# Towed underwater sound source

**Who it's for**
- Test ranges and fleets that check sonar against a known source.
- The buyer, a systems integrator, fits it to one customer's ship, rack and crane. Six a year.

**Sound**
- 165 dB re 1 µPa at 1 m, from 20 Hz to 20 kHz, down to 188 m.
- Fed from the ship: 270 V, 1,000 W.
- Reports its depth, pitch, roll and sound level.

**Towing**
- 15 knots with the ship heaving; 6 kN at the tow point.
- Free to take its own heading, at least 120° each way from the tow gear, without winding up the cable.
- Survives 300 N m from someone hauling the tail round with the tow gear held.
- The crew can correct its running by 1.5° in pitch and yaw.

**Size and handling**
- Length up to 2.3 m, width up to 550 mm.
- Up to 250 kg in air, with its lifting parts.
- Hangs within 5° of level from one deck sling.

**Environment**
- Seawater at 0 to 35 °C; stowed on deck at up to 50 °C.
- Electronics sealed to IP68.

**Must fit**
- The ship's tow gear, which grips an upright tube of 170 mm outside diameter and 5 mm wall, with a 40 mm shackle eye at its side.
- A 26 mm tow cable with a 12-way connector.
- The site's positioning beacon: 60 mm body, 74 mm head, 370 mm long, guarded against knocks.

**Service**
- The exposed cable end can be changed at sea without opening anything watertight.

**Our shop**
- A small marine equipment maker with machining, fabrication, plastics, finishing and electronics, and outside suppliers for castings, forgings, composites, rubber, springs, printing and heat treatment.

**Design reasoning**

## What 165 dB at 20 Hz asks for

165 dB is 178 Pa at 1 m. At 20 Hz that takes 0.39 litres of water, peak to peak. A diaphragm of 200 mm effective diameter with 12.7 mm of stroke sweeps 0.40.

At 188 m the water presses with 1.9 MPa. At 15 knots the dynamic pressure is 30 kPa. With a lift coefficient of 0.4, a tail ring 466 mm across and 262 mm long gives 1,500 N, which is 2.1 kN m at the tow point, 1.41 m ahead.

## Choices that set the layout

| Question | Options | Decision |
|---|---|---|
| Hull | Sealed, or flooded | Flooded. A sealed fairing displaces 146 litres, and would lift 1.5 kN of a 2.2 kN weight |
| Structure | Load-bearing skin, or frame with a loose skin | Frame. The skin needs a 224 x 108 mm slot just where the tow load enters |
| Behind the piston | Air at surface pressure, or air at sea pressure | Sea pressure. Otherwise 1.9 MPa on the piston is 60 kN, against a motor of 1.1 kN |
| Top of the band | One piston, or a second source | A piezoceramic sphere above 1.7 kHz, where the coil's 89 ohms leave the piston 430 N |
| Heading | Free swivel with slip ring, or swivel with stops | Stops at 150° each way. The cable is lashed to the fish and needs no wet slip ring |

The projector stands well forward in the nose, the electronics lie behind its bladder, and the sphere hangs in a belly blister.

## Moving the water

About 8 kg of water and 4 kg of piston move together. At 20 Hz and full stroke they need 12 x 126² x 4.5 mm = 850 N rms, and the roll seal's spring gives some back. The coil makes 142 N/A, so 8 A give 1,100 N. They heat its 14.8 ohms (hot) with 950 W.

The coil sits on an aluminium skirt that leads its heat to the wet face plate. Twenty-four slits keep the skirt from being a shorted turn. Copper inside and outside the coil lowers its inductance. The rod runs in two dry bushes, and rubber buffers stop the piston 9.5 mm from mid-stroke, 3.15 beyond the working stroke.

## Air that follows the depth

The bladder holds 37 litres at the surface and the motor 1.2. At 19.9 bar absolute and 20 K colder, 38.2 litres become 1.8, so 0.6 remain in the bladder. Eight 12.5 mm vents pass the air at 26 m/s. A steel can with six 11 mm flood ducts surrounds the bladder, so that it doesn't radiate against the piston.

The relief valve sits in a filling hose that comes with the fish. In the housing it would need a cap after filling, or sound pressure at depth would let the air out; and filled with that cap still on, the bladder could burst. The air valve fits this hose alone, and stays open both ways while the hose is on. A 1 mm jet in the hose's inlet lets in 83 l/min from 8 bar; the relief valve lifts at 0.7 bar and passes 400 l/min at 0.9. Its knob then lets the bladder down to the open air.

## From tow gear to tail

- **Frame.** Four 25 x 2.5 mm tubes run to the tail. In the longest bay that no shell stiffens, 281 mm clear, each carries 375 N: 58 MPa of bending, plus 15 from the tail's moment. 316 yields at 205.
- **Swivel.** A 48 mm pin turns in a bronze bush and sees 2,115 N m: 198 MPa. The stem's spigot sees 88.
- **Stop.** 300 N m at a radius of 23.8 mm is 12.6 kN on 15 x 7.5 mm, 112 MPa.
- **Tail trim.** A ball of 45 mm radius is clamped with 60 kN. At a friction of 0.15 it holds 405 N m; the tail needs 1,500 N x 221 mm = 331. It tilts 2° each way.
- **Depressor.** A 220 x 145 mm wing, 5° nose-down, adds an estimated 300 N downward; it is designed for 400.

## Making six a year

| Pieces | Material | Process | What it asks of the shape |
|---|---|---|---|
| Fairing | HDPE | rotational moulding | even wall, room for growth |
| Dome, blister | ASA | thermoforming | open shells, slots routed later |
| Tail ring; hub with vanes | ASA; PA12 | rolled strip; sintering | glued joint with a 1.5 mm bed |
| Frame rings, bracket, weights | 316 | laser cutting | flat plates, drilled or tapped later |
| Longerons, cage | 316 | bending | few radii |
| Spine, nose bars | 316 | sawn bar | stock sections |
| Stem, swivel pin, flanges, vessel | 316; super duplex for the pin | turning | seats cut in one chucking |
| Housing, bulkhead, seal ring, face plate | phosphor bronze | turning | one metal on the seals' wet side |
| Magnet pot, pole plate | S235, zinc plated | turning | thick flux path |
| Piston | 6061-T6 | turning, slitting | no wetted aluminium |
| Roll seal; bladder | CR; NBR | compression moulding | beads and rims to clamp |
| Saddles, depressor pads, blister frame | PA12 | sintering | follow the hull's curve |

No piece needs a casting pattern or a stamping tool. The main bought parts are the magnets, bushes, sphere, hydrophone, depth sensor, air valve, transformer, connectors, anodes and screws; the beacon comes from the site.

## Leads and electronics

The tow lead parts at a 12-way in-line connector, clipped between the bracket's plates. From there it drops through a notch in the bracket's base and runs aft to the vessel. Coil and sphere leads pass the frame rings in grommets. The vessel's plugs have 12, 4, 3 and 2 ways, so none fits another's socket. Its 3 mm wall sees 1.9 x 66 / 3 = 42 MPa. Fuses stay in the ship's rack.

## Putting it together and getting back in

1. Weld the frame. Screw in the vessel, then the projector, both from the front.
2. Slide the fairing on from the tail, and fit tail, dome, blister and depressor.
3. Bolt the bracket down through its slot, add beacon and cage, then swivel and link.

Anodes, trim weights and the air valve are reached with only the dome off. The vessel's plugs are behind a side hatch. Opening the vessel means taking off dome, trim weights and projector.

## Check against the brief

| Target | Verdict |
|---|---|
| 165 dB, 20 Hz to 20 kHz, to 188 m | Missed in part. The air stiffens with depth: by estimate the level holds from 20 Hz only down to 90 m, and from 40 Hz at 188 m. From 60 to 300 Hz it may be 4 dB low. The sphere's band is to be tested. 20 Hz at 188 m would take four times the air, 150 litres in a fairing that holds 137, and more than 1,000 W would overheat the coil. Will the buyer accept these gaps? That must be settled before release |
| 270 V, 1,000 W | Missed so far: the crossover board's snubber and damping resistor must be worked out, fitted and tested. The voltage suffices for the piston: 8 A through 23 ohms takes 184 V at 20 Hz. The rack must also feed the sphere 270 V at 0.6 A and the telemetry 24 V at 0.2 A, up to 162 VA and 5 W beyond the piston's 1,000 W. The buyer must agree to that, or the rack must hold the sum to 1,000 W |
| Depth, pitch, roll, level reported | Missed so far: pressure sensor and hydrophone are in place, but the telemetry board, which is to carry the tilt sensor, is still bare. Its circuit must be drawn and fitted, then tested |
| 15 knots, heaving, 6 kN | Missed so far: the fatigue of the swivel pin and of the welds in stem and frame must be worked out, from how hard and how often the heaving ship loads them in seawater. The pin's strength suffices: the tail's load alone puts 198 MPa in it, and a drag of 3.6 kN at the spine, 456 mm lower, can add 1.6 kN m, which makes 198 x 3.76 / 2.115 = 352 MPa. 316 would yield at 205, so the pin is of super duplex steel, which yields above 500 |
| 120° each way | Met: 150° |
| 300 N m at the tail | To be tested: the stop's pocket may see 175 MPa |
| Trim of 1.5° | Met: 2°; the clamp's friction is to be tested |
| 2.3 m long, 550 mm wide | Met: 2,038 mm long and 475 mm wide with the tail trimmed by 2° |
| 250 kg | Met by estimate: 223 kg, and 228 with the sling and its spreader, to be weighed |
| Level on one sling | To be tested by hanging the fish: the tow head and link, 38 kg and 95 mm ahead of the bare fish's centre of gravity, shift it 16 mm forward. From a hole above the bare fish's centre of gravity it would then hang about 7° nose-down. The hole is 8 mm further forward, which leaves 9 mm at most, about 4° by estimate, with or without them; 5° allows 11 mm, and taking out a trim weight shifts the centre of gravity 2 mm aft. The fish comes with a two-legged sling. Its 600 mm spreader, 700 mm above the hole and so above the link, holds the legs 38 + 262 x 122 / 700 = 84 mm from the middle at the flange, which juts out 67 mm there |
| 0 to 35 °C, stowed at 50 °C | Missed so far: in water of 35 °C the coil would by estimate reach 35 + 0.17 x 1,000 = 205 °C at the full 1,000 W, but its cut-out opens at 200. The piston must lead off more heat, or the rack must lower the power in warm water. The fairing's growth is to be tested: by estimate it is 3.7 mm, into a 4 mm gap |
| IP68 | To be tested: two O-rings a cap |
| Tow gear, cable, beacon | Met: 170 x 5 mm tube, 40 mm eye, 12-way plug, caged beacon |
| Cable end changed at sea | Met, at the bracket |

These weak spots stay open until the buyer agrees to the first and confirms that the rack will hold the limits in the other two:

- Hung from the top of its link, the fish sits about 6° nose-up, because the swivel is 95 mm ahead of the bare fish's centre of gravity.
- Below about 60 m the piston resonates on its air within the band. The rack must hold the level to 168 dB, since the dome's slots may tire from 169.
- The coil's cut-out doesn't sense the pole's temperature, so the rack must also hold the power to 1,000 W.

The circuits of the telemetry board and of the crossover board aren't in the model below yet. They must be in it before release. The filling hose and the sling with its spreader aren't in it either: they come loose with the fish.

design.py (build123d, millimetres) builds the pieces and their assembly, and ends with product, the parts list, where each made piece names the folder of its shop programs. Its other words: bodies: what moves as one, the first standing still; joins: how the copies of a body hold; joints: a tree, each at 0 in the pose drawn; holds_by: the pair that keeps a setting, or hand, or load; stops: copies that meet at the end of a range; cables: drawn only; order: each copy with the way it comes from, and how far; show: about six seconds of the product at work; stands: false if it is held, hung or bolted down; mounted: what a wall, door or bench holds; bends: pressed aside as the other moves; in_place: wound, tied or threaded where it sits; yearly: how many are made in a year; spec: the ratings, loads, sizes and flows of such a product; turn: leaves its place by turning; drives: what moves each axis; tools: tool points with their payload; tolerances: datums, sizes and fits that matter, by piece. Part 1 of 4:

FILE: design.py
"""Towed underwater sound source: a flooded fairing on a welded frame round a moving-coil projector."""

import functools
import math

from build123d import *

# x runs forward from the tail ring's trailing edge; heights are measured from the hull's axis.

LENGTH = 2030

# Fairing
HULL_R, WALL = 187.5, 5
HULL_AFT, AFT_R, TAPER_X, SEAM_X = 368, 86, 1280, 1821
HULL_END, HULL_FORE = HULL_AFT + 4, SEAM_X - 2  # polyethylene grows into these gaps at 50 C, from the screws that hold it
OGIVE = ((TAPER_X - HULL_AFT) ** 2 + (HULL_R - AFT_R) ** 2) / (2 * (HULL_R - AFT_R))
SIDE_HOLES, SIDE_HOLE_D = ((665, 0), (1462, 17)), 45  # x, z
TOP_HOLES = ((529, 30), (781, 45))  # x, diameter
SLOT_X0, SLOT_X1, SLOT_W, SLOT_R = 1414, 1638, 108, 6
NUT_NOTCH_D, NUT_NOTCH_X = 25, 372
DOME_R, DOME_SCREW_X, DOME_HOLE = 187, 1830, 9
DOME_SKIRT = LENGTH - DOME_R - SEAM_X
DOME_SLOT_Z, DOME_SLOT_W, DOME_SLOT_L = 34, 22, 184
HATCH_X, HATCH_L, HATCH_H, HATCH_GAP, HATCH_LAP, HATCH_FRAME_T = 935, 150, 132, 1, 16, 12  # to port, over the vessel's plugs
BLISTER_Z, BLISTER_WALL, BLISTER_GAP, BLISTER_DRAIN = -140, 4.1, 0.5, 10
BLISTER_ROWS = (  # x, half width, depth below BLISTER_Z
    (850, 14, 20), (910, 38, 60), (1000, 60, 107), (1095, 78, 155), (1190, 90, 190), (1285, 98, 210), (1375, 100, 216),
    (1450, 97, 208), (1515, 86, 183), (1560, 70, 145), (1590, 54, 106), (1612, 37, 70), (1632, 16, 34))
BLISTER_SCREW_X, BLISTER_PITCH, BLISTER_SCREW_Z = 1020, 92, -191
BLISTER_DRAIN_X = BLISTER_ROWS[6][0]
CRADLE_X0, CRADLE_X1, CRADLE_Z = 1000, 1500, -215  # blister frame
CRADLE_WINDOWS = ((1015, 1072, 25, 42), (1104, 1224, 48, 62), (1236, 1305, 64, 72), (1416, 1485, 74, 66))  # x and half width at both ends
SPHERE_X, SPHERE_Z, SPHERE_D, SPHERE_SEAT = 1330, -285, 108, 8
KEEL_Y, KEEL_Z, KEEL_SPIGOT, KEEL_HOLE, KEEL_SEAT = 35, -170, 14, 18, 11.6
KEEL_PAD_W, FAIRING_SCREW_ANGLE, FAIRING_SCREW_ROOM = 48, 4, 10
LEAD_SLOT_X0, LEAD_SLOT_X1, LEAD_SLOT_W = 1150, 1345, 60  # under the blister: fingers reach the sphere's lead through it
INLINE_X, INLINE_Z, INLINE_D, INLINE_L = 1195, -203, 18, 70  # the connector in that lead

# Tail
RING_R, RING_WALL, RING_CHORD, RING_EDGE = 233, 10, 262, 4
VANE_T, VANE_ROOT, VANE_TIP, VANE_BLEND = 10, (104, 306), (24, 256), 3  # trailing and leading edge
BOND_GAP, BOND_FILLET, BOND_X0, BOND_X1 = 1.5, 5, 34, 250  # the adhesive takes up what ring and vanes stray
HUB_X0, HUB_X1, HUB_R0, HUB_R1, HUB_WALL, HUB_BORE = 80, 340, 27, 78, 6, 42
COLLAR_X, COLLAR_T, COLLAR_R0, COLLAR_R1 = 343, 17, 79, 82
COLLAR_SCREW_R, COLLAR_NOTCH_W, COLLAR_NOTCH_DEEP, COLLAR_NOTCH_R, COLLAR_SLOT = 76, 28, 9, 68, 5.5
COLLAR_POCKET_R, COLLAR_POCKET, TAIL_SCREW_R = 36, 10, 55
BALL_X, BALL_R, SOCKET_R, TRIM, TRIM_HOLE = 352, 45, 60, 2, 20.5
SOCKET_FACE, SOCKET_T, SOCKET_FLANGE_R, SOCKET_SCREW_R, HUB_RING = -17, 5, 73, 67.5, 32
TRIM_WASHER_D, TRIM_WASHER_X, ROLL_PIN_R, ROLL_PIN_L, ROLL_PIN_OUT, ROLL_PIN_HOLE = 38, 284, 57, 24, 14, 8
TAIL_FLANGE_X, TAIL_FLANGE_T, TAIL_FLANGE_R = COLLAR_X + COLLAR_T, 8, 85

# Projector: 953 long and 285 across
FACE_X, PROJECTOR_L, PROJECTOR_R = 1924, 953, 142.5  # well into the dome: that balances the fish near the sling hole in air, and near the swivel in water
SEAL_RING_T, SEAL_RING_BORE, BOLT_R, SEAL_SCREW_SINK, SEAL_PILOT, SEAL_PILOT_R = 16, 113.5, 131, 9, 1.5, 139.5
HOUSING_L, HOUSING_BORE, WAIST_R, WAIST = 187, 110, 119, (36, 142)
SEAL_X, RUBBER_T, GLAND_DEEP, GLAND_R = FACE_X - SEAL_RING_T, 2.5, 2, 122  # the bladder's rim and its gland
HOUSING_X, RIM_R = SEAL_X - HOUSING_L, GLAND_R - 4.5
ROLL_R, ROLL, ROLL_T, ROLL_GLAND = 100, 10, 5, 7  # a diaphragm of 200 effective diameter; in 70 Shore A it is the return spring, 30 N/mm
BEAD_W, BEAD_H, BEAD_GROOVE, LIP_H, OUTER_LIP_R, INNER_LIP_R = 5, 8.5, 8, 3, 116.5, 83  # a bead is squeezed by 18% and fills 77% of its gland
ROLL_RIM_R = OUTER_LIP_R + 0.3 + BEAD_W
PORT_Z, PORT_Y, PORT_SPOT, PORT_SEAT = 168, 17, 24, 138
ANODE_Z, ANODE_SEAT, ANODE_D, ANODE_T, ANODE_BOSS = 160, 141, 70, 21, 8
STROKE, OVERTRAVEL, BUFFER_T, BUFFER_D = 12.7, 3.15, 3, 30  # water head and pitch shift the piston's rest by 1.4, and the build by 0.7
BUFFER_GAP = STROKE / 2 + OVERTRAVEL
MOUNT_T, MOUNT_SCREW_R, MOUNT_EAR_W, MOUNT_ANGLE = 8, 158, 30, 67.5
BACK_T, BACK_SPIGOT, BACK_POCKET, BACK_GROOVE, BACK_GROOVE_Z, BACK_SEAT = 10, 22, 24, 5, 25, 11
MOUNT_X = HOUSING_X - MOUNT_T
BACK_X, POT_X = MOUNT_X - BACK_T, MOUNT_X + BACK_SPIGOT
POT_R, POT_FLOOR, POT_BORE, POT_SCREW_R, PILOT_R, PILOT_L = HOUSING_BORE - 0.3, 44, 89.5, 60, 35, 4
VENT_R, VENT_D = 98, 12.5  # the air behind the piston passes them at 26 m/s at full stroke and 20 Hz
MAGNET_T, MAGNETS, MAGNET_R, POLE_T, POLE_BOSS_R, POLE_BOSS, CENTRING_L = 20, 3, 75, 36, 70, 3, 35
SHORTING_R, SHORTING_T, SHORTING_L = 75.9, 0.8, MAGNETS * MAGNET_T + POLE_T - CENTRING_L
POT_LINER_BORE = 88
POT_L = POT_FLOOR + MAGNETS * MAGNET_T + POLE_T
POLE_FACE = POT_X + POT_L
SLEEVE_D, SLEEVE_L, SLEEVE_THREAD, SLEEVE_FLANGE_D, SLEEVE_FLANGE_T = 36, 124, 16, 50, 6
SLEEVE_X = POLE_FACE + POLE_BOSS - SLEEVE_L
ROD_D, BUSH_D, BUSH_L, ROD_PLAY = 16, 18, 20, 0.04  # wrapped bushes to ISO 3547, in H7 seats
ROD_RELIEF, SLEEVE_RELIEF, STOP_T = 2.65, 3.15, 4
PISTON_X, PISTON_R, PISTON_LAND = SLEEVE_X + SLEEVE_L + BUFFER_T + BUFFER_GAP, POT_LINER_BORE - 0.7, INNER_LIP_R - BEAD_GROOVE
PISTON_L = SEAL_X + SEAL_PILOT - PISTON_X
ROD_L, ROD_NOSE, ROD_TAIL = SLEEVE_L + 2 * (BUFFER_T + BUFFER_GAP), 16, 19
FACE_PLATE_R, FACE_PLATE_T, FACE_SCREW_R, FACE_WASHER_T = 86, 4, 68, 1
SKIRT_BORE, SKIRT_R, SKIRT_SLITS, SKIRT_SLIT, SKIRT_VENT_D, SKIRT_VENT_Z, COIL_L = 76.5, 80, 24, 2.5, 6, -4, 49
COIL_X = POLE_FACE - (POLE_T + COIL_L) / 2
SKIRT_L = PISTON_X - COIL_X
SLIT_ANGLE, TERMINAL_ANGLES, TERMINAL_H = 90, (127.5, 67.5, 52.5), 7  # the two ends of the winding, and earth
CUTOUT_SIZE, CUTOUT_ANGLE = (6.5, 20, 4), 104
BLADDER_RING_T, BLADDER_NECK_R, BLADDER_NECK_L, BLADDER_R, BLADDER_END_R, BLADDER_L, BLADDER_WALL = 20, 110.5, 32, 135, 60, 720, 2
CORE_R, CORE_L, CORE_RIM, CORE_TIP_R, CORE_SCREW_R, CORE_SEAT, FLUTE = 108, 45, 20, 55, 40, 32, 6
GUARD_X, GUARD_R, GUARD_T, GUARD_SCREW_ANGLE = FACE_X - PROJECTOR_L, 140, 2, 7
GUARD_END_L, GUARD_CROWN_R, GUARD_KNUCKLE_R, GUARD_FLAT_R = 70, 350, 40, 35  # the guard's dished end, outside; the flat is for the spinner's tailstock
DUCT_R, DUCT_D = 130, 11  # six flood ducts from the nose to the guard; with the air at 188 m they resonate at 16 Hz, below the band
GUARD_SEAM_X = GUARD_X + GUARD_END_L
GUARD_L = BACK_X - GUARD_SEAM_X

# Pressure vessel and electronics
VESSEL_X, VESSEL_L, VESSEL_R, VESSEL_BORE, VESSEL_WAIST_R, VESSEL_END_L = 544, 320, 70, 63, 66, 40
MOUTH_R, MOUTH_L, SEAL_BORE, SEAL_BORE_L, CAP_SCREW_Z = 65, 14, 64, 36, 7
CAP_T, CAP_SPIGOT, CAP_GROOVE, CAP_GROOVES = 10, 34, 4.8, (19.5, 27.5)
CAP_POCKET_R, CAP_POCKET, REAR_POCKET_R, CAP_FLANGE_R, CAP_BOLT_R = 46, 26, 51, 86, 79
CAP_X = VESSEL_X + VESSEL_L
CAP_PORT_R, CAP_PORTS = 32, {"tow": 90, "coil": 160, "hydrophone": 20, "sphere": 318, "depth": 222}
TOW_PORT_THREAD, TOW_PORT_D, TOW_PORT_L, PORT_L = 20, 32, 54, 42
TRAY_L, TRAY_W, TRAY_T, TRAY_Z, TRAY_LEG, TRAY_FOOT = 248, 104, 2, -27, 32, 36
TRAY_X, TRAY_SCREW_Y, TRAY_SCREW_Z = CAP_X - CAP_SPIGOT, 13, -53
GUIDE_T, GUIDE_R, EARTH_R, FRAME_EARTH_R, TAG_T = 3, VESSEL_BORE - 0.5, 54, 118, 0.8
STANDOFF, BOARD_T, BOARD_INSET = 8, 1.6, 5
CROSSOVER_X, CROSSOVER_SIZE, TRANSFORMER_X, TELEMETRY_X, TELEMETRY_SIZE = TRAY_X - 54, (80, 96), TRAY_X - 130, TRAY_X - 204, (76, 80)
TERMINALS = {"high": (32, 28), "low": (32, 0), "coil": (32, -28), "primary": (-32, 0)}  # on the crossover board
SOCKETS = {"tow": (32, 0), "hydrophone": (32, 23), "depth": (32, -23)}  # on the telemetry board

# Frame
RING_T, RING_BORE, RING_PITCH, FAIRING_GAP, TAB_PLAY = 12, PROJECTOR_R + 1, 310, 3, 0.4  # the gap is for the fairing's moulded bore
RING_XS = [MOUNT_X - RING_T - k * RING_PITCH for k in range(3)]  # from the front
SHELL_R, SHELL_T, SHELL_L = 147, 1.5, RING_PITCH - RING_T
VESSEL_RING_XS, VESSEL_RING_R, ARM_W, ARM_HORN = (CAP_X - RING_T, VESSEL_X + 15), 90, 38, 6
LONGERON_D, LONGERON_WALL, LONGERON_BEND, LONGERON_END, LONGERON_DRAIN, LONGERON_DRAIN_X = 25, 2.5, 75, (HULL_AFT + 4, 54.5), 6, 1670
BULKHEAD_R, BULKHEAD_BORE, NOTCH_W = 70, 25, LONGERON_D + 0.3
FAIRING_PAD_XS, FAIRING_PAD_T, FAIRING_PAD_L, FAIRING_PAD_ANGLE = (590, 1030), 5, 30, 120
CABLE_WAY_R, CABLE_WAY_W, CABLE_WAYS = 163, 16, (120, 300)
WAY_GROMMETS = ((0, 0), (1, 0), (2, 0), (2, 1))  # ring from the front, way
CLIPS, CLIP_R, CLIP_TAB, CLIP_T = ((1376, -20), (1106, 0)), 4.5, 12, 1
SPINE_X, SPINE_W, SPINE_TOP, SPINE_T = RING_XS[1] + RING_T, 100, 168, 20
SADDLE_PLATE_X, SADDLE_PLATE_T, SADDLE_PLATE_SLOT = 1062, 8, (1240, 250, 48)
BAND_X, BAND_W, BAND_R, BAND_T = 1800, 37, 178.8, 5
DOME_BAND_T, DOME_BAND_W, DOME_BAND_ANGLE = 2.5, BAND_X + BAND_W - SEAM_X, 88
CUSHION_X, CUSHION_W, CUSHION_T, CUSHION_ANGLE = BAND_X + 3, 15, 5, 359
BAR_W, BAR_H, BAR_Y, BAR_L = 25, 12, 120, BAND_X + BAND_W - MOUNT_X
BAR_Z = math.sqrt((BAND_R - BAND_T - 0.05) ** 2 - (BAR_Y + BAR_W / 2) ** 2) - BAR_H / 2  # its corner touches the band
WEIGHT_R0, WEIGHT_R1, WEIGHT_ANGLE, WEIGHT_EAR, WEIGHT_T, WEIGHTS = WAIST_R + 2, 143, 160, 20, 12, 2  # so many below, and as many above
HYDROPHONE_Z, HYDROPHONE_D, GROMMET_HOLE = 93, 20, 26

# Tow bracket and head
TOW_X, PLATE_T, BRACKET_Y = 1541, 10, 33
BRACKET_X0, BRACKET_X1, BRACKET_TOP, BRACKET_TOE = 1419, 1632, 250, 20
SLING_X, SLING_Z, SLING_D = 1454, 224, 22  # midway between the centres of gravity with and without tow head and link
BASE_T, BASE_L, BASE_PITCH = 12, 204, 58
BASE_WAY_Y, BASE_WAY_W, BASE_WAY_DEEP = -19, 16, 10
BASE_X = (BRACKET_X0 + BRACKET_X1) / 2
PLATE_SCREW_X, PLATE_SCREW_PITCH, PLATE_SCREW_Z, PLATE_TAP = 1543, 41, 175, 12
CROSS_BOLT_X, CROSS_BOLT_Z, SPACER_D = 44, 218, 28
FORK_PLUG_X, FORK_PLUG_Y, FORK_PLUG_L, FORK_CLIP_Z, FORK_CLIP_R, FORK_NOTCH_W = 1543, -16, 96, 229, 17.5, 24  # the tow lead's connector
FORK_PLUG_Z = FORK_CLIP_Z + FORK_CLIP_R
CHEEK_W, CHEEK_Z, FLANGE_Z = 136, 188, 346  # the width leaves room for the sling's shackles
SHIM_T, SHIM_W, SHIM_H = 0.5, 128, 50
FLANGE_R, LOWER_T, PAD_T, UPPER_T, FLANGE_BOLT_R, FLANGE_BORE, FLANGE_WASHER_T = 110, 30, 17, 10, 88, 40, 2.5
FLANGE_STEP_R, FLANGE_STEP = 102, 12  # under the upper flange, sunk in the pad
STEM_Z = FLANGE_Z + LOWER_T + PAD_T
STEM_R, STEM_L, STEM_SPIGOT, STEM_FOOT, STEM_VENT_Z, STEM_VENT_ANGLE = 43, 174, 40, 5, 47, -48
STEM_ROOM, STEM_SHOULDER, SWIVEL_BUSH_D, SWIVEL_BUSH_L, SWIVEL_FLANGE = 34, 32, 56, 88, 5
PIN_D, PIN_HEAD_D, PIN_FILLET = 48, 64, 2
PIN_SPIGOT, PIN_FLATS, PIN_THREAD, PIN_TIP_D, PIN_TIP, SPLIT_PIN_D = 40, 26, 25, 19.5, 13, 5
PIN_WASHER_T, CASTLE_H, CROWN_H, CROWN_D = 4, 19, 8, 34  # ISO 7089 and DIN 935 for M24
PIN_Z = STEM_Z + STEM_SHOULDER - SWIVEL_FLANGE
PIN_HEAD_T = PIN_Z - STEM_Z + FLANGE_STEP - 0.5  # its dog rests on the pad when the link is slack
SWIVEL_TURN, DOG_W, DOG_H, DOG_ROOT, DOG_END_R = 150, 12, 10, 1, 9  # each way, until the dog under the pin's head meets the swivel stop
SWIVEL_STOP_W, SWIVEL_STOP_T, SWIVEL_STOP_NOSE, SWIVEL_STOP_END, SWIVEL_STOP_CORNER, SWIVEL_STOP_EDGE = 24, 8, 17, 76, 5, 0.5  # nose and end from the pin's axis
SWIVEL_STOP_PLAY, SWIVEL_STOP_POCKET = 0.1, SWIVEL_STOP_T + 0.5  # a side; the pocket's depth keeps the stop off the pad
SWIVEL_SCREW_R, SWIVEL_SCREW_SPOT, SWIVEL_SCREW_SINK, SWIVEL_SCREW_TAP = 62, 11, 3, 7
LINK_Z, LINK_D, LINK_WALL, LINK_L, LINK_FOOT_T = 624, 170, 5, 250, 20
WEB_Z, WEB_T, LINK_DRAIN_R, LINK_DRAIN_D, LINK_EDGE = LINK_Z + 90, 15, 55, 20, 0.5
PIN_SHOULDER, PIN_NUT_Z = WEB_Z - PIN_Z, WEB_Z + WEB_T + PIN_WASHER_T
EYE_X, EYE_Z, EYE_R, EYE_HOLE, EYE_T = 116, 690, 44, 40, 20
PLUG_X, PLUG_Z, PLUG_R, PLUG_TILT, CORD_D = 1630, 427.3, 23, 11, 5
PLUG_Y = STEM_R + PLUG_R + 0.1

# Beacon and its cage
BEACON_Z, BEACON_R = 223, 30
SADDLE_XS, SADDLE_L, SADDLE_W, SADDLE_TOP, SHELF_L, SHELF_TOP = (1086, 1292), 47, 100, 218, 68, 200
BEACON_X, BEACON_NECK = SADDLE_XS[0] - SADDLE_L / 2, SADDLE_XS[1] - SADDLE_XS[0] + SADDLE_L + 0.3  # head and shoulder bear on the saddles
STRAP_T, STRAP_SCREW_X, STRAP_SCREW_Y, SADDLE_SPIGOT, SADDLE_HOLE = 1.5, 14, 42, 11, 14
BEACON_LINER_T, LINER_SQUEEZE = 1.5, 0.3
STRAP_R = BEACON_R + BEACON_LINER_T - LINER_SQUEEZE
WIRE, HOOP_XS, HOOP_TOP, HOOP_R, LEG_Z, LEG_SCREW_Z, FLAT_L = 5, (1189, 1365, 1382), 259, 30, 188, 195, 14
HOOP_Y, LOW_RAIL_Z = SADDLE_W / 2 + WIRE / 2, HOOP_TOP - HOOP_R
HOOP_END, FLAT_HOLE = LOW_RAIL_Z - 2 * WIRE, 4.3
TOP_RAIL_Y = BRACKET_Y + PLATE_T / 2
TOP_RAIL_Z = LOW_RAIL_Z + math.sqrt((HOOP_R + WIRE) ** 2 - (TOP_RAIL_Y - HOOP_Y + HOOP_R) ** 2)
CAGE_X0, CAGE_X1, CAGE_SCREW_X, WIRE_BEND = 997, 1385, 1428, 7.5
LANYARD_D, LANYARD_XS, STAY_BALL_R = 3, (1319, 1299), 5.5

# Depressor
PAD_X, POST_PITCH, POST_Y, POST_D, POST_NECK, POST_HOLE = 1760, 63, 123, 19, 14, 25
PAD_Z, POST_TOP, POST_Z = -172, -180, -230
FOOT_L, FOOT_W, FOOT_T, FOOT_Y = 90, 30, 10, 119
WING_X, WING_Z, WING_CHORD, WING_W, WING_T, WING_ANGLE = 1616, -353, 145, 220, 3, 5
WING_TOP = (1711, 1785)
AXIS_Z = WING_CHORD * math.sin(math.radians(WING_ANGLE)) - WING_Z  # the wing's leading edge is the lowest point

# Metric threads: pitch, clearance hole
THREADS = {3: (0.5, 3.4), 4: (0.7, 4.5), 5: (0.8, 5.5), 6: (1, 6.6), 8: (1.25, 9), 10: (1.5, 11), 12: (1.75, 13.5), 16: (2, 17.5)}
BOLT_TAP, KEEL_TAP, SMALL_TAP, CAP_TAP, TERMINAL_TAP, BALL_TAP = 22, 14, 10, 9, 7, 30  # depths of blind threads
SINK = 2.24  # ISO 10642: a countersink's diameter over the screw's

FISH = Pos(0, 0, AXIS_Z)
FLIP = Rot(180, 0, 0)
UP = (Align.CENTER, Align.CENTER, Align.MIN)
DOWN = (Align.CENTER, Align.CENTER, Align.MAX)


def station(x):
    """The plane across the fish at x: its X to port, its Y up, its Z forward."""
    return FISH * Location(Plane.YZ.offset(x))


def level(x, y, z):
    return FISH * Pos(x, y, z)


def beside(x, y, z):
    """An upright plane along the fish: its X forward, its Y up, its Z to starboard."""
    return level(x, y, z) * Rot(90, 0, 0)


def hull_r(x, inset=0):
    return HULL_R - OGIVE + math.sqrt((OGIVE - inset) ** 2 - max(TAPER_X - x, 0) ** 2)


def clear_r(x, inside=0):
    """The radius at x that keeps the frame's gap to the fairing, and so much more."""
    return round(hull_r(x, WALL + FAIRING_GAP + inside), 1)


def longeron_corners():
    """A longeron bends at three rings and runs straight on to the front one."""
    bends = [(x + RING_T / 2, clear_r(x + RING_T / 2, LONGERON_D / 2), 0) for x in (*reversed(VESSEL_RING_XS), RING_XS[2])]
    return [Vector(p) for p in (LONGERON_END, *bends, (RING_XS[0], bends[-1][1]))]


def on_longeron(x):
    """The place on a longeron's axis at x: its Z forward along the tube, its X outward."""
    corners = longeron_corners()
    a, b = next(pair for pair in zip(corners, corners[1:]) if x <= pair[1].X)
    return Location(Plane(a + (b - a) * (x - a.X) / (b.X - a.X), x_dir=Vector(0, 0, 1).cross(b - a), z_dir=b - a))


def polar(r, angle):
    return r * math.cos(math.radians(angle)), r * math.sin(math.radians(angle))


# Hole patterns. A place is the mouth of a hole, with its Z pointing out of the metal.
def circle_of(count, r, z, start=0, under=False):
    return [Rot(0, 0, start + 360 * k / count) * Pos(r, 0, z) * Rot(180 * under, 0, 0) for k in range(count)]


def around(count, r, z, start=0):
    return [Rot(0, 0, start + 360 * k / count) * Pos(r, 0, z) * Rot(0, 90, 0) for k in range(count)]


def grid(dx, dy, z, x=0):
    return [Pos(x + i * dx, j * dy, z) for i in (-1, 1) for j in (-1, 1)]


def board_holes(size, z, x=0):
    return grid(size[0] / 2 - BOARD_INSET, size[1] / 2 - BOARD_INSET, z, x)


def keel_holes():
    return [Pos(side * KEEL_Y, KEEL_Z, RING_T / 2) * Rot(90, 0, 0) for side in (-1, 1)]


def under_keel(r, z=0):
    return [p for side in (-1, 1) for p in around(1, r, z, 270 + side * FAIRING_SCREW_ANGLE)]


def on_port_side(x, z):
    """A place on the fairing, square to its skin."""
    r = hull_r(x)
    y, rise = math.sqrt(r ** 2 - z ** 2), (OGIVE - HULL_R + r) / r
    return Location(Plane((x, y, z), z_dir=(x - TAPER_X, y * rise, z * rise)))


SEAL_SCREWS = circle_of(12, BOLT_R, SEAL_RING_T, 15)
HOUSING_FRONT, HOUSING_REAR = circle_of(12, BOLT_R, HOUSING_L, 15), circle_of(12, BOLT_R, 0, 15, True)
HOUSING_PORTS = [Pos(side * PORT_Y, 0, 0) * around(1, PORT_SEAT, PORT_Z, 90)[0] for side in (-1, 1)]  # coil connector, air valve
DUCTS = circle_of(6, DUCT_R, 0, 30, True)
ANODE_SCREWS, MOUNT_SCREWS = around(2, ANODE_SEAT, ANODE_Z), circle_of(4, MOUNT_SCREW_R, RING_T, MOUNT_ANGLE)
POT_SCREWS, VENTS = circle_of(4, POT_SCREW_R, 0, 45, True), circle_of(8, VENT_R, 0, 22.5, True)
CORE_SCREWS = circle_of(2, CORE_SCREW_R, GLAND_DEEP, 0, True)
FACE_SCREWS = circle_of(8, FACE_SCREW_R, PISTON_L)
SKIRT_VENTS = around(SKIRT_SLITS, PISTON_R, SKIRT_VENT_Z)
TERMINAL_TAPS = [p for angle in TERMINAL_ANGLES for p in around(1, PISTON_R, 0, angle)]
SLEEVE_PINS = circle_of(2, 20, SLEEVE_L)
BLADDER_RING_TAPS = [p for side in (-1, 1) for p in around(6, GUARD_R - GUARD_T, BLADDER_RING_T / 2, side * GUARD_SCREW_ANGLE)]
GUARD_SCREWS = [Pos(0, 0, GUARD_L - BLADDER_RING_T) * p * Pos(0, 0, GUARD_T) for p in BLADDER_RING_TAPS]
CAP_BOLTS, VESSEL_RING_TAPS = circle_of(4, CAP_BOLT_R, CAP_T, 45), circle_of(4, CAP_BOLT_R, RING_T, 45)
VESSEL_SCREWS = [p for z in (CAP_SCREW_Z, VESSEL_L - CAP_SCREW_Z) for p in around(4, VESSEL_R, z, 45)]
CAP_TAPS = around(4, MOUTH_R, -CAP_SCREW_Z, 45)
CAP_PORT_HOLES = [Pos(*polar(CAP_PORT_R, a), CAP_T) for a in CAP_PORTS.values()]
TRAY_TAPS = [Pos(side * TRAY_SCREW_Y, TRAY_SCREW_Z, -CAP_SPIGOT) * FLIP for side in (-1, 1)]
CAP_EARTHS = [p for name in ("tow", "coil") for p in circle_of(1, EARTH_R, -CAP_SPIGOT, CAP_PORTS[name], True)] + circle_of(1, EARTH_R, CAP_T)
FRAME_EARTH = circle_of(1, FRAME_EARTH_R, RING_T, -45)
CLIP_SCREWS = [Pos(x, y + CLIP_TAB, 0) for x, y in CLIPS]
STANDOFFS = board_holes(CROSSOVER_SIZE, 0, CROSSOVER_X - TRAY_X) + board_holes(TELEMETRY_SIZE, 0, TELEMETRY_X - TRAY_X)
DOME_SCREWS = around(8, HULL_R - (HULL_R - DOME_R) * (DOME_SCREW_X - SEAM_X) / DOME_SKIRT, DOME_SCREW_X - SEAM_X)
BAND_TAPS = around(8, BAND_R, DOME_SCREW_X - BAND_X)
DOME_BAND_HOLES = around(8, BAND_R + DOME_BAND_T, DOME_SCREW_X - SEAM_X, (DOME_BAND_ANGLE - 45) / 2)[:2]
HATCH_SCREWS = [on_port_side(HATCH_X + i * HATCH_L / 3, j * (HATCH_H - HATCH_LAP) / 2) for i in (-1, 1) for j in (-1, 1)]
HATCH_FRAME_SCREWS = [on_port_side(HATCH_X + i * (HATCH_L + HATCH_LAP) / 2, j * HATCH_H / 3) for i in (-1, 1) for j in (-1, 1)]
BAR_TAPS = [Pos(PAD_X + side * POST_PITCH / 2 - MOUNT_X, POST_Y - BAR_Y, -BAR_H / 2) * FLIP for side in (-1, 1)]
BAR_END_TAP, WEIGHT_SCREWS = [Pos(BAR_L, 0, 0) * Rot(0, 90, 0)], [Pos(side * BAR_Y, -BAR_Z, 0) for side in (-1, 1)]
BASE_SCREWS = [Pos((k - 1.5) * BASE_PITCH, 0, BASE_T) for k in range(4)]
PLATE_SCREW_XS = [PLATE_SCREW_X + (k - 1.5) * PLATE_SCREW_PITCH for k in range(4)]
PLATE_HOLES = [Pos(x - TOW_X, PLATE_SCREW_Z - CROSS_BOLT_Z, PLATE_T) for x in PLATE_SCREW_XS]
BASE_TAPS = [Pos(x - BASE_X, side * BRACKET_Y, PLATE_SCREW_Z - SPINE_TOP) * Rot(-90 * side, 0, 0) for side in (-1, 1) for x in PLATE_SCREW_XS]
SPINE_TAPS = [Pos(BASE_X, 0, -BASE_T) * p for p in BASE_SCREWS]
STRAP_SCREWS = [p for x in SADDLE_XS for p in grid(STRAP_SCREW_X, STRAP_SCREW_Y, 0, x)]
TAIL_SCREWS = circle_of(4, TAIL_SCREW_R, 0, 0, True)
COLLAR_SCREWS = circle_of(8, COLLAR_SCREW_R, COLLAR_NOTCH_DEEP, 0, True)
ROLL_PINS = circle_of(2, ROLL_PIN_R, 0, 90, True)
SOCKET_SCREWS, SOCKET_PIN = circle_of(12, SOCKET_SCREW_R, SOCKET_FACE), circle_of(1, ROLL_PIN_R, SOCKET_FACE, 45)
FLANGE_BOLTS = circle_of(4, FLANGE_BOLT_R, LOWER_T)
SWIVEL_STOP = Rot(0, 0, -90) * Pos(0, 0, SWIVEL_STOP_POCKET - SWIVEL_STOP_T - FLANGE_STEP)  # in the upper flange, to starboard, where the tail's load bends it least
SWIVEL_SCREW = circle_of(1, SWIVEL_SCREW_R, 0, 0, True)
STEM_VENT = around(1, STEM_R, STEM_VENT_Z, STEM_VENT_ANGLE)
SPLIT_PIN_HOLE = around(1, PIN_TIP_D / 2, PIN_NUT_Z + CASTLE_H + CROWN_H / 2 - PIN_Z)
CAGE_TAP = [Pos(CAGE_SCREW_X - TOW_X, BRACKET_TOP - CROSS_BOLT_Z, PLATE_T / 2) * Rot(-90, 0, 0)]
FORK_CLIP_TAP = [Pos(FORK_PLUG_X - TOW_X, FORK_CLIP_Z - CROSS_BOLT_Z, PLATE_T / 2) * Rot(-90, 0, 0)]
KEEL_XS = [x + RING_T / 2 for x in RING_XS[1:]]
KEEL_SCREWS = [Pos(x, side * KEEL_Y, 0) for x in KEEL_XS for side in (-1, 1)]
POSTS = [Pos(PAD_X + i * POST_PITCH / 2, j * POST_Y, 0) for j in (-1, 1) for i in (-1, 1)]
FOOT_HOLES = [Pos(side * POST_PITCH / 2, POST_Y - FOOT_Y, FOOT_T) for side in (-1, 1)]
POST_ANGLE = math.degrees(math.asin(POST_Y / (HULL_R - WALL / 2)))
HULL_POST_HOLES = [Pos(p.position.X, 0, 0) * Rot(180 + math.copysign(POST_ANGLE, p.position.Y), 0, 0) * Pos(0, 0, HULL_R) for p in POSTS]
HULL_SIDE_HOLES = [Pos(x, side * (hull_r(x + SIDE_HOLE_D / 2) + 0.5), z) * Rot(-90 * side, 0, 0) for x, z in SIDE_HOLES for side in (-1, 1)]
BLISTER_DRAINS = [Pos(BLISTER_DRAIN_X, 0, BLISTER_Z - BLISTER_ROWS[6][2]) * FLIP]
FAIRING_SCREWS = [Location(Plane.YZ.offset(KEEL_XS[0])) * p for p in under_keel(HULL_R)]
UPPER_HOLES = [(x, 0, d) for x, d in TOP_HOLES]
UPPER_HOLES += [(p.position.X, p.position.Y, SADDLE_HOLE) for p in STRAP_SCREWS]
HULL_NOTCHES = [Rot(45 * k, 0, 0) * Pos(NUT_NOTCH_X, 0, AFT_R + 4) for k in range(8)]


# Features that many pieces share
def turned(*corners, mode=Mode.ADD):
    """Revolves a half section about Z. A corner is (r, z), or (r, z, chamfer)."""
    points = []
    for k, (r, z, *edge) in enumerate(corners):
        here = Vector(r, z)
        ways = [(Vector(*corners[(k + step) % len(corners)][:2]) - here).normalized() for step in (-1, 1)]
        points += [here + way * edge[0] for way in ways] if edge else [here]
    with BuildSketch(Plane.XZ) as half:
        Polygon(*points, align=None)
    revolve(half.sketch, Axis.Z, mode=mode)


def drilled(places, d, depth):
    with Locations(*places):
        Hole(d / 2, depth)


def countersunk(places, size, depth):
    with Locations(*places):
        CounterSinkHole(THREADS[size][1] / 2, SINK * size / 2, depth, 90)


def tap_drill(size, pitch=None):
    return round(size - (pitch or THREADS[size][0]) + 0.01, 1)


def tapped(places, size, depth):
    """A blind thread, with its tap drill two pitches deeper."""
    core, floor = tap_drill(size) / 2, depth + 2 * THREADS[size][0]
    drilled(places, size, depth)
    drilled(places, 2 * core, floor)
    with Locations(*[p * Pos(0, 0, -floor) for p in places]):
        Cone(0, core, 0.6 * core, align=DOWN, mode=Mode.SUBTRACT)


def disc(d, thickness, bore=0):
    with BuildSketch() as outline:
        Circle(d / 2)
        if bore:
            Circle(bore / 2, mode=Mode.SUBTRACT)
    extrude(outline.sketch, thickness)


def curled(outer, thickness, width, angle):
    """A strip rolled about Z, from +X through the angle."""
    with BuildPart() as strip:
        with BuildSketch(Plane.XZ):
            with Locations((outer - thickness / 2, width / 2)):
                Rectangle(thickness, width)
        revolve(axis=Axis.Z, revolution_arc=angle)
    return strip.part


def hexagon(across, z0, z1):
    """A hexagon with its corners turned off."""
    with BuildPart() as prism:
        with BuildSketch(Plane.XY.offset(z0)):
            RegularPolygon(across / 2, 6, major_radius=False)
        extrude(amount=z1 - z0)
        turned((0, z0), (across / 2, z0), (0.6 * across, z0 + 0.08 * across), (0.6 * across, z1 - 0.08 * across), (across / 2, z1), (0, z1), mode=Mode.INTERSECT)
    add(prism.part)


def key_socket(across, top, depth):
    with BuildSketch(Plane.XY.offset(top)) as key:
        RegularPolygon(across / 2, 6, major_radius=False)
    extrude(key.sketch, -depth, mode=Mode.SUBTRACT)


def wire(corners, radius):
    """Round rod bent through the corners."""
    with BuildLine() as path:
        FilletPolyline(*corners, radius=radius)
    with BuildSketch(Plane(corners[0], z_dir=Vector(corners[1]) - Vector(corners[0]))) as section:
        Circle(WIRE / 2)
    sweep(section.sketch, path.wire())


def flat_end(end, way, side):
    """A rod's end, hammered flat toward one side and pierced for its screw. way: from the end into the rod."""
    plane, thick = Plane(end, x_dir=side, z_dir=way), 0.4 * WIRE
    with BuildPart() as blade:
        with BuildSketch(plane):
            with Locations(((WIRE - thick) / 2, 0)):
                Rectangle(thick, 1.96 * WIRE)
        extrude(amount=FLAT_L)
        with BuildSketch(plane.offset(FLAT_L)):
            with Locations(((WIRE - thick) / 2, 0)):
                Rectangle(thick, 1.96 * WIRE)
        with BuildSketch(plane.offset(FLAT_L + 1.2 * WIRE)):
            Circle(WIRE / 2)
        loft()
        drilled([Location(plane) * Pos(0, 0, FLAT_L / 2) * Rot(0, 90, 0)], FLAT_HOLE, WIRE)
    add(blade.part)


# Fairing
@functools.cache
def hull_body(inset=0, x0=HULL_END, x1=HULL_FORE):
    with BuildPart() as body:
        with BuildSketch(Plane.XY.rotated((67.5, 0, 0))):
            with BuildLine():
                Polyline((TAPER_X, HULL_R - inset), (x1, HULL_R - inset), (x1, 0), (x0, 0), (x0, hull_r(x0, inset)))
                RadiusArc((x0, hull_r(x0, inset)), (TAPER_X, HULL_R - inset), OGIVE - inset)
            make_face()
        revolve(axis=Axis.X)
    return body.part


def hatch_outline(more=0):
    """The hatch's opening and so much more all round, drawn out to port."""
    with BuildPart() as prism:
        with BuildSketch(Plane.XZ):
            with Locations((HATCH_X, 0)):
                RectangleRounded(HATCH_L + 2 * more, HATCH_H + 2 * more, max(SLOT_R + more, SLOT_R - HATCH_GAP))
        extrude(amount=-2 * HULL_R)
    return prism.part


def make_hull_fairing():
    with BuildPart() as hull:
        add(hull_body())
        add(hull_body(WALL), mode=Mode.SUBTRACT)
        drilled(HULL_SIDE_HOLES, SIDE_HOLE_D, 25)
        with BuildSketch():
            with Locations(((SLOT_X0 + SLOT_X1) / 2, 0)):
                RectangleRounded(SLOT_X1 - SLOT_X0, SLOT_W, SLOT_R)
            for x, y, d in UPPER_HOLES:
                with Locations((x, y)):
                    Circle(d / 2)
        extrude(amount=2 * HULL_R, mode=Mode.SUBTRACT)
        with BuildSketch():  # under the blister
            with Locations(*KEEL_SCREWS):
                Circle(KEEL_HOLE / 2)
            with Locations(((LEAD_SLOT_X0 + LEAD_SLOT_X1) / 2, 0)):
                RectangleRounded(LEAD_SLOT_X1 - LEAD_SLOT_X0, LEAD_SLOT_W, SLOT_R)
        extrude(amount=-2 * HULL_R, mode=Mode.SUBTRACT)
        drilled(HULL_POST_HOLES, POST_HOLE, 15)
        drilled(FAIRING_SCREWS, 6.6, 15)
        drilled(HULL_NOTCHES, NUT_NOTCH_D, 20)
        add(hatch_outline(), mode=Mode.SUBTRACT)
        drilled(HATCH_FRAME_SCREWS, 5, 2 * WALL)
    return hull.part


def make_hatch_cover():
    with BuildPart() as cover:
        add(hatch_outline(-HATCH_GAP))
        add(hull_body(), mode=Mode.INTERSECT)
        add(hull_body(WALL), mode=Mode.SUBTRACT)
        drilled(HATCH_SCREWS, 4.5, 2 * WALL)
    return cover.part


def make_hatch_frame():
    """It lies inside the fairing, half under the opening's edge and half under the cover. The screws' points end inside it."""
    with BuildPart() as frame:
        add(hatch_outline(HATCH_LAP))
        add(hatch_outline(-HATCH_LAP), mode=Mode.SUBTRACT)
        add(hull_body(WALL), mode=Mode.INTERSECT)
        add(hull_body(WALL + HATCH_FRAME_T), mode=Mode.SUBTRACT)
        drilled(HATCH_SCREWS + HATCH_FRAME_SCREWS, 3.3, 2 * HATCH_FRAME_T)
    return frame.part


def dome_body(inset=0, past=0):
    r, lean = DOME_R - inset, (HULL_R - DOME_R) / DOME_SKIRT
    with BuildPart() as body:
        with BuildSketch(Plane.XZ.rotated((0, 0, 45))):
            with BuildLine():
                Polyline((0, DOME_SKIRT + r), (0, -past), (HULL_R - inset + past * lean, -past), (r, DOME_SKIRT))
                RadiusArc((r, DOME_SKIRT), (0, DOME_SKIRT + r), -r)
            make_face()
        revolve(axis=Axis.Z)
    return body.part


def make_nose_dome():
    """The water that the piston moves passes its four slots at the low end of the band, and its wall above."""
    with BuildPart() as dome:
        add(dome_body())
        add(dome_body(WALL), mode=Mode.SUBTRACT)
        for plane in (Plane.XZ, Plane.YZ):
            with BuildSketch(plane):
                with Locations((0, DOME_SLOT_Z)):
                    SlotOverall(DOME_SLOT_L, DOME_SLOT_W)
            extrude(amount=2 * DOME_R, both=True, mode=Mode.SUBTRACT)
        drilled(DOME_SCREWS, DOME_HOLE, 2 * WALL)
    return dome.part


@functools.cache
def blister_body(inset=0):
    with BuildPart() as body:
        for k, (x, half, deep) in enumerate(BLISTER_ROWS):
            a, b = BLISTER_ROWS[max(k - 1, 0)], BLISTER_ROWS[min(k + 1, len(BLISTER_ROWS) - 1)]
            across, down = (inset * math.hypot(1, (b[i] - a[i]) / (b[0] - a[0])) for i in (1, 2))
            with BuildSketch(Plane.YZ.offset(x)):
                with Locations((0, BLISTER_Z)):
                    Ellipse(deep - down, half - across, rotation=90)
        loft()
        split(bisect_by=Plane.XY.offset(BLISTER_Z - 2), keep=Keep.BOTTOM)
    return body.part


@functools.cache
def blister_screws():
    """Six a side, square to the skin."""
    places = []
    for side in (-1, 1):
        for k in range(6):
            probe = Axis((BLISTER_SCREW_X + k * BLISTER_PITCH, 0, BLISTER_SCREW_Z), (0, side, 0))
            point, normal = max(blister_body().find_intersection_points(probe), key=lambda hit: side * hit[0].Y)
            places.append(Location(Plane(point, z_dir=normal)))
    return places


def make_blister():
    with BuildPart() as blister:
        add(blister_body())
        add(hull_body(-BLISTER_GAP), mode=Mode.SUBTRACT)
        add(blister_body(BLISTER_WALL), mode=Mode.SUBTRACT)
        drilled(blister_screws(), 4.5, 8)
        drilled(BLISTER_DRAINS, BLISTER_DRAIN, 10)
    return blister.part

def make_blister_frame():
    with BuildPart() as frame:
        add(blister_body(BLISTER_WALL + 0.3))
        with Locations(((CRADLE_X0 + CRADLE_X1) / 2, 0, CRADLE_Z)):
            Box(CRADLE_X1 - CRADLE_X0, 2 * HULL_R, 70, align=UP, mode=Mode.INTERSECT)
        add(hull_body(-BLISTER_GAP), mode=Mode.SUBTRACT)
        with BuildSketch() as windows:
            for x0, x1, w0, w1 in CRADLE_WINDOWS:
                Polygon((x0, -w0), (x1, -w1), (x1, w1), (x0, w0), align=None)
            fillet(windows.vertices(), 12)
        extrude(amount=2 * CRADLE_Z, mode=Mode.SUBTRACT)
        with Locations(*[p * Pos(0, 0, KEEL_Z) for p in KEEL_SCREWS]):
            Cylinder(KEEL_SPIGOT / 2, 25, align=DOWN)
        with Locations(*[p * Pos(0, 0, CRADLE_Z) * FLIP for p in KEEL_SCREWS]):
            CounterBoreHole(3.3, 9.5, KEEL_SEAT, 50)
        with Locations(Pos(SPHERE_X, 0, CRADLE_Z + SPHERE_SEAT)):
            Hole(8.5, 20)
            Cylinder(19, 40, align=UP, mode=Mode.SUBTRACT)
        with Locations((KEEL_XS[0], 0, -HULL_R - FAIRING_SCREW_ROOM)):
            Box(2 * FAIRING_SCREW_ROOM + 2, KEEL_PAD_W, 2 * FAIRING_SCREW_ROOM, align=UP, mode=Mode.SUBTRACT)
        drilled([Pos(INLINE_X + INLINE_L, 0, INLINE_Z) * Rot(0, 90, 0)], INLINE_D - 0.4, INLINE_L)
        drilled(blister_screws(), 3.3, 19)
    return frame.part


# Tail
def make_tail_ring():
    with BuildPart() as ring:
        with BuildSketch(Plane.XZ):
            with Locations((RING_R - RING_WALL / 2, RING_CHORD / 2)):
                RectangleRounded(RING_WALL, RING_CHORD, RING_EDGE)
        revolve(axis=Axis.Z)
    return ring.part


def make_tail_hub():
    """Hub and four vanes in one; its origin is the middle of the trim ball."""
    tip, z0, z1 = RING_R - RING_WALL - BOND_GAP, HUB_X0 - BALL_X, HUB_X1 - BALL_X
    slope = (HUB_R1 - HUB_R0) / (z1 - z0)
    with BuildPart() as vane:
        with BuildSketch(Plane.XZ):
            Polygon((15, VANE_ROOT[0] - BALL_X), (tip + 2, VANE_TIP[0] - BALL_X), (tip + 2, VANE_TIP[1] - BALL_X), (35, VANE_ROOT[1] - BALL_X), align=None)
        extrude(amount=VANE_T / 2, both=True)
        fillet([e for e in vane.edges() if abs((e @ 1 - e @ 0).X) > 100], VANE_T / 2 - 0.5)
    seat, back, recess = SOCKET_FACE - SOCKET_T, z1 - HUB_RING, SOCKET_FLANGE_R + 0.3
    with BuildPart() as hub:
        turned((0, z0), (HUB_R0, z0, 2), (HUB_R1, z1, 0.5), (0, z1))
        with PolarLocations(0, 4, 45):
            add(vane.part)
        fillet(hub.edges(Select.NEW), VANE_BLEND)
        Cylinder(tip, 4 * HUB_X1, mode=Mode.INTERSECT)
        turned((0, z0), (HUB_BORE / 2, z0), (HUB_R1 - HUB_WALL - HUB_RING * slope, back), (SOCKET_R + 1.5, back), (SOCKET_R + 1.5, seat),
               (recess, seat), (recess, z1), (0, z1), mode=Mode.SUBTRACT)
        drilled(SOCKET_SCREWS, 3.3, 19)
    return hub.part


def make_vane_bond():
    """The bed of adhesive on a vane's tip, struck off as a fillet on both sides."""
    bore = RING_R - RING_WALL
    foot, half = bore - BOND_FILLET - 0.5, VANE_T / 2 + BOND_FILLET
    with BuildPart() as vane:
        with BuildSketch():
            Circle(bore - BOND_GAP)
            Rectangle(2 * bore, VANE_T, mode=Mode.INTERSECT)
        extrude(amount=BOND_X1 - BOND_X0)
    with BuildPart() as bed:
        with BuildSketch():
            with Locations((foot, 0)):
                Rectangle(RING_WALL, 2 * half, align=(Align.MIN, Align.CENTER))
            Circle(bore, mode=Mode.INTERSECT)
            with Locations((foot, half), (foot, -half)):
                Circle(BOND_FILLET - 0.3, mode=Mode.SUBTRACT)
        extrude(amount=BOND_X1 - BOND_X0)
        add(vane.part, mode=Mode.SUBTRACT)
    return bed.part


def make_trim_socket():
    """The steel cup that the trim bolt presses on the ball with 60 kN; its origin is the middle of the ball."""
    with BuildPart() as socket:
        Sphere(SOCKET_R)
        split(bisect_by=Plane.XY.offset(SOCKET_FACE), keep=Keep.BOTTOM)
        turned((0, SOCKET_FACE - SOCKET_T), (SOCKET_FLANGE_R, SOCKET_FACE - SOCKET_T, 0.5), (SOCKET_FLANGE_R, SOCKET_FACE), (0, SOCKET_FACE))
        Sphere(BALL_R, mode=Mode.SUBTRACT)
        Hole(TRIM_HOLE / 2)
        drilled(SOCKET_SCREWS, 4.5, SOCKET_T)
        drilled(SOCKET_PIN, ROLL_PIN_HOLE, 3 * SOCKET_T)
    return socket.part


def make_tail_collar():
    """z = 0 is its aft face; the trim ball stands out of it."""
    centre, floor = BALL_X - COLLAR_X, COLLAR_T - COLLAR_POCKET
    with BuildPart() as collar:
        with Locations((0, 0, centre)):
            Sphere(BALL_R)
        with Locations((0, 0, centre - BALL_R + 1)):
            Cylinder(BALL_R, BALL_R - centre - 1, align=UP, mode=Mode.INTERSECT)
        turned((0, 0), (COLLAR_R0, 0, 0.5), (COLLAR_R1, COLLAR_T), (COLLAR_POCKET_R, COLLAR_T, 0.5), (COLLAR_POCKET_R, floor), (0, floor))
        with BuildSketch():
            with PolarLocations(COLLAR_NOTCH_R + 15, 8):
                RectangleRounded(30, COLLAR_NOTCH_W, 3.5)
        extrude(amount=COLLAR_NOTCH_DEEP, mode=Mode.SUBTRACT)
        with BuildSketch():
            with PolarLocations(COLLAR_SCREW_R + 10, 8):
                SlotCenterToCenter(20, COLLAR_SLOT)
        extrude(amount=COLLAR_T, mode=Mode.SUBTRACT)
        tapped([Pos(0, 0, centre - BALL_R + 1) * FLIP], 16, BALL_TAP)
        drilled(ROLL_PINS, 6, COLLAR_T)  # the upper one takes the roll pin
    return collar.part


def make_trim_washer():
    with BuildPart() as washer:
        turned((8.5, 0, 0.5), (TRIM_WASHER_D / 2, 0, 0.5), (TRIM_WASHER_D / 2, 10.5), (8.5, 10.5))
        with Locations((0, 0, BALL_X - TRIM_WASHER_X)):
            Sphere(SOCKET_R, mode=Mode.SUBTRACT)
    return washer.part


def make_tail_flange():
    with BuildPart() as flange:
        with BuildSketch():
            Circle(TAIL_FLANGE_R)
            Circle(COLLAR_POCKET_R, mode=Mode.SUBTRACT)
            with PolarLocations(COLLAR_SCREW_R + 10, 8):
                SlotCenterToCenter(20, COLLAR_SLOT, mode=Mode.SUBTRACT)
        extrude(amount=TAIL_FLANGE_T)
        countersunk(TAIL_SCREWS, 8, TAIL_FLANGE_T)
    return flange.part


# Frame. Four tubes carry the tail's moment; two shells between the three large rings carry the shear to the spine
def longeron_seat(x):
    """The middle of the round floor of a longeron's notch, in the ring whose aft face is at x. The tube lies on that floor."""
    axis = Plane(on_longeron(max(x, LONGERON_END[0] + 3)))
    return round(axis.origin.Y - LONGERON_D / 2 / axis.z_dir.X + NOTCH_W / 2 - 0.02, 2)


def notches(x):
    with BuildSketch() as cuts:
        with PolarLocations(longeron_seat(x) + 20, 4, 45):
            SlotCenterToCenter(40, NOTCH_W)
    return cuts.sketch


def ring_outline(x):
    with BuildSketch() as outline:
        Circle(clear_r(x))
        Circle(RING_BORE, mode=Mode.SUBTRACT)
        with PolarLocations(CABLE_WAY_R + 15, len(CABLE_WAYS), CABLE_WAYS[0]):
            SlotCenterToCenter(30, CABLE_WAY_W, mode=Mode.SUBTRACT)
    return outline.sketch


def keel_ring_outline(x):
    """Notched for the longerons and the saddle plate, and flat below for the blister frame."""
    with BuildSketch() as outline:
        add(ring_outline(x))
        add(notches(x), mode=Mode.SUBTRACT)
        with Locations((0, SPINE_TOP - SADDLE_PLATE_T + 20)):
            Rectangle(SPINE_W + TAB_PLAY, 40, mode=Mode.SUBTRACT)
        with Locations((0, KEEL_Z - 20)):
            Rectangle(2 * HULL_R, 40, mode=Mode.SUBTRACT)
    return outline.sketch


def make_projector_ring():
    """The motor bulkhead pilots in its bore, and the projector's mount is screwed to its front face."""
    with BuildPart() as ring:
        extrude(ring_outline(RING_XS[0]), RING_T)
        drilled(MOUNT_SCREWS, 10, RING_T)
    return ring.part


def make_middle_ring():
    """The fairing is screwed to the pad at its keel."""
    with BuildPart() as ring:
        with BuildSketch():
            with Locations((0, KEEL_Z)):
                Rectangle(KEEL_PAD_W, HULL_R + KEEL_Z, align=(Align.CENTER, Align.MAX))
            Circle(HULL_R - WALL, mode=Mode.INTERSECT)
            add(keel_ring_outline(RING_XS[1]))
        extrude(amount=RING_T)
        tapped(keel_holes() + under_keel(HULL_R - WALL, RING_T / 2), 6, KEEL_TAP)
    return ring.part


def make_frame_ring():
    with BuildPart() as ring:
        extrude(keel_ring_outline(RING_XS[2]), RING_T)
        tapped(keel_holes(), 6, KEEL_TAP)
    return ring.part


def make_frame_shell():
    with BuildPart() as shell:
        disc(2 * SHELL_R, SHELL_L, 2 * (SHELL_R - SHELL_T))
    return shell.part


def vessel_ring_outline(x):
    with BuildSketch() as outline:
        Circle(VESSEL_RING_R)
        for angle in (45, 135):
            Rectangle(2 * (longeron_seat(x) + ARM_HORN), ARM_W, rotation=angle)
        Circle(VESSEL_R + 0.5, mode=Mode.SUBTRACT)
        add(notches(x), mode=Mode.SUBTRACT)
    return outline.sketch


def make_front_vessel_ring():
    """The flange of the vessel's front cap is screwed to it."""
    with BuildPart() as ring:
        extrude(vessel_ring_outline(VESSEL_RING_XS[0]), RING_T)
        drilled(VESSEL_RING_TAPS, 6, RING_T)
        drilled(FRAME_EARTH, 5, RING_T)
    return ring.part


def make_rear_vessel_ring():
    with BuildPart() as ring:
        with BuildSketch():
            add(vessel_ring_outline(VESSEL_RING_XS[1]))
            with Locations((0, HYDROPHONE_Z)):
                Circle(GROMMET_HOLE / 2 + 6)
                Circle(GROMMET_HOLE / 2, mode=Mode.SUBTRACT)
        extrude(amount=RING_T)
    return ring.part


def make_tail_bulkhead():
    """The tail flange is screwed to its aft face, between the ends of the longerons."""
    with BuildPart() as plate:
        with BuildSketch():
            Circle(BULKHEAD_R)
            Circle(BULKHEAD_BORE, mode=Mode.SUBTRACT)
            add(notches(HULL_AFT), mode=Mode.SUBTRACT)
        extrude(amount=RING_T)
        drilled(TAIL_SCREWS, 8, RING_T)
    return plate.part


def make_longeron():
    with BuildPart() as tube:
        with BuildLine() as path:
            FilletPolyline(*longeron_corners(), radius=LONGERON_BEND)
        with BuildSketch(Plane(on_longeron(LONGERON_END[0]))):
            Circle(LONGERON_D / 2)
            Circle(LONGERON_D / 2 - LONGERON_WALL, mode=Mode.SUBTRACT)
        sweep(path=path.wire())
        with Locations(on_longeron(LONGERON_DRAIN_X) * Rot(0, 90, 0)):
            Cylinder(LONGERON_DRAIN / 2, 2 * LONGERON_D, mode=Mode.SUBTRACT)
    return tube.part


def make_fairing_pad():
    """Eight of them press 1 mm into the fairing's taper as it comes home, and centre it."""
    return curled(LONGERON_D / 2 + FAIRING_PAD_T, FAIRING_PAD_T, FAIRING_PAD_L, FAIRING_PAD_ANGLE)


def make_spine():
    """z = 0 is its top face. It is butt-welded between the two front rings."""
    with BuildPart() as spine:
        with Locations((SPINE_X + SHELL_L / 2, 0, 0)):
            Box(SHELL_L, SPINE_W, SPINE_T, align=DOWN)
        drilled(SPINE_TAPS, 12, SPINE_T)
    return spine.part


def make_saddle_plate():
    """z = 0 is its top face."""
    with BuildPart() as plate:
        with BuildSketch():
            with Locations(((SADDLE_PLATE_X + SPINE_X) / 2, 0)):
                Rectangle(SPINE_X - SADDLE_PLATE_X, SPINE_W)
            with Locations((SADDLE_PLATE_SLOT[0], 0)):
                SlotOverall(*SADDLE_PLATE_SLOT[1:], mode=Mode.SUBTRACT)
        extrude(amount=-SADDLE_PLATE_T)
        drilled(STRAP_SCREWS, 5, SADDLE_PLATE_T)
        drilled(CLIP_SCREWS, 4, SADDLE_PLATE_T)
    return plate.part


def make_nose_bar():
    with BuildPart() as bar:
        Box(BAR_L, BAR_W, BAR_H, align=(Align.MIN, Align.CENTER, Align.CENTER))
        drilled(BAR_TAPS, 8, BAR_H)
        tapped(BAR_END_TAP, 6, KEEL_TAP)
    return bar.part


def make_nose_band():
    with BuildPart() as band:
        disc(2 * BAND_R, BAND_W, 2 * (BAND_R - BAND_T))
        drilled(BAND_TAPS, 5, 2 * BAND_T)
    return band.part


def make_dome_band():
    """One of four open quarters, bonded into the dome; the screws clamp them to the nose band, steel on steel.
    They are bedded on that very band over 0.4 of tape, so the dome slides on with that much room until the screws draw it in."""
    with BuildPart() as band:
        add(curled(BAND_R + DOME_BAND_T, DOME_BAND_T, DOME_BAND_W, DOME_BAND_ANGLE))
        drilled(DOME_BAND_HOLES, 5.5, 2 * DOME_BAND_T)
    return band.part


def make_dome_bond():
    """The bed of adhesive on a quarter of the dome band. It takes up what dome and nose band stray."""
    with BuildPart() as bed:
        add(curled(HULL_R, HULL_R - BAND_R - DOME_BAND_T, DOME_BAND_W, DOME_BAND_ANGLE))
        add(dome_body(WALL), mode=Mode.INTERSECT)
        drilled([p * Pos(0, 0, WALL) for p in DOME_BAND_HOLES], DOME_HOLE, 2 * WALL)
    return bed.part


def make_band_cushion():
    """Open-cell foam, which floods and so keeps its spring at depth. It centres the fairing's mouth."""
    return curled(BAND_R + CUSHION_T, CUSHION_T, CUSHION_W, CUSHION_ANGLE)


def make_trim_weight():
    """It lies in the projector's waist, clear of the dome's slots. Each one moves the fish's centre of gravity 2 mm forward."""
    mean = (WEIGHT_R0 + WEIGHT_R1) / 2
    with BuildPart() as weight:
        with BuildSketch():
            with BuildLine() as middle:
                CenterArc((0, 0), mean, 270 - WEIGHT_ANGLE / 2, WEIGHT_ANGLE)
            SlotArc(middle.wire(), WEIGHT_R1 - WEIGHT_R0)
            for screw in (p.position for p in WEIGHT_SCREWS):
                SlotCenterPoint((screw + screw.normalized() * mean) / 2, screw, WEIGHT_EAR)
            with Locations(*WEIGHT_SCREWS):
                Circle(3.3, mode=Mode.SUBTRACT)
        extrude(amount=WEIGHT_T)
    return weight.part
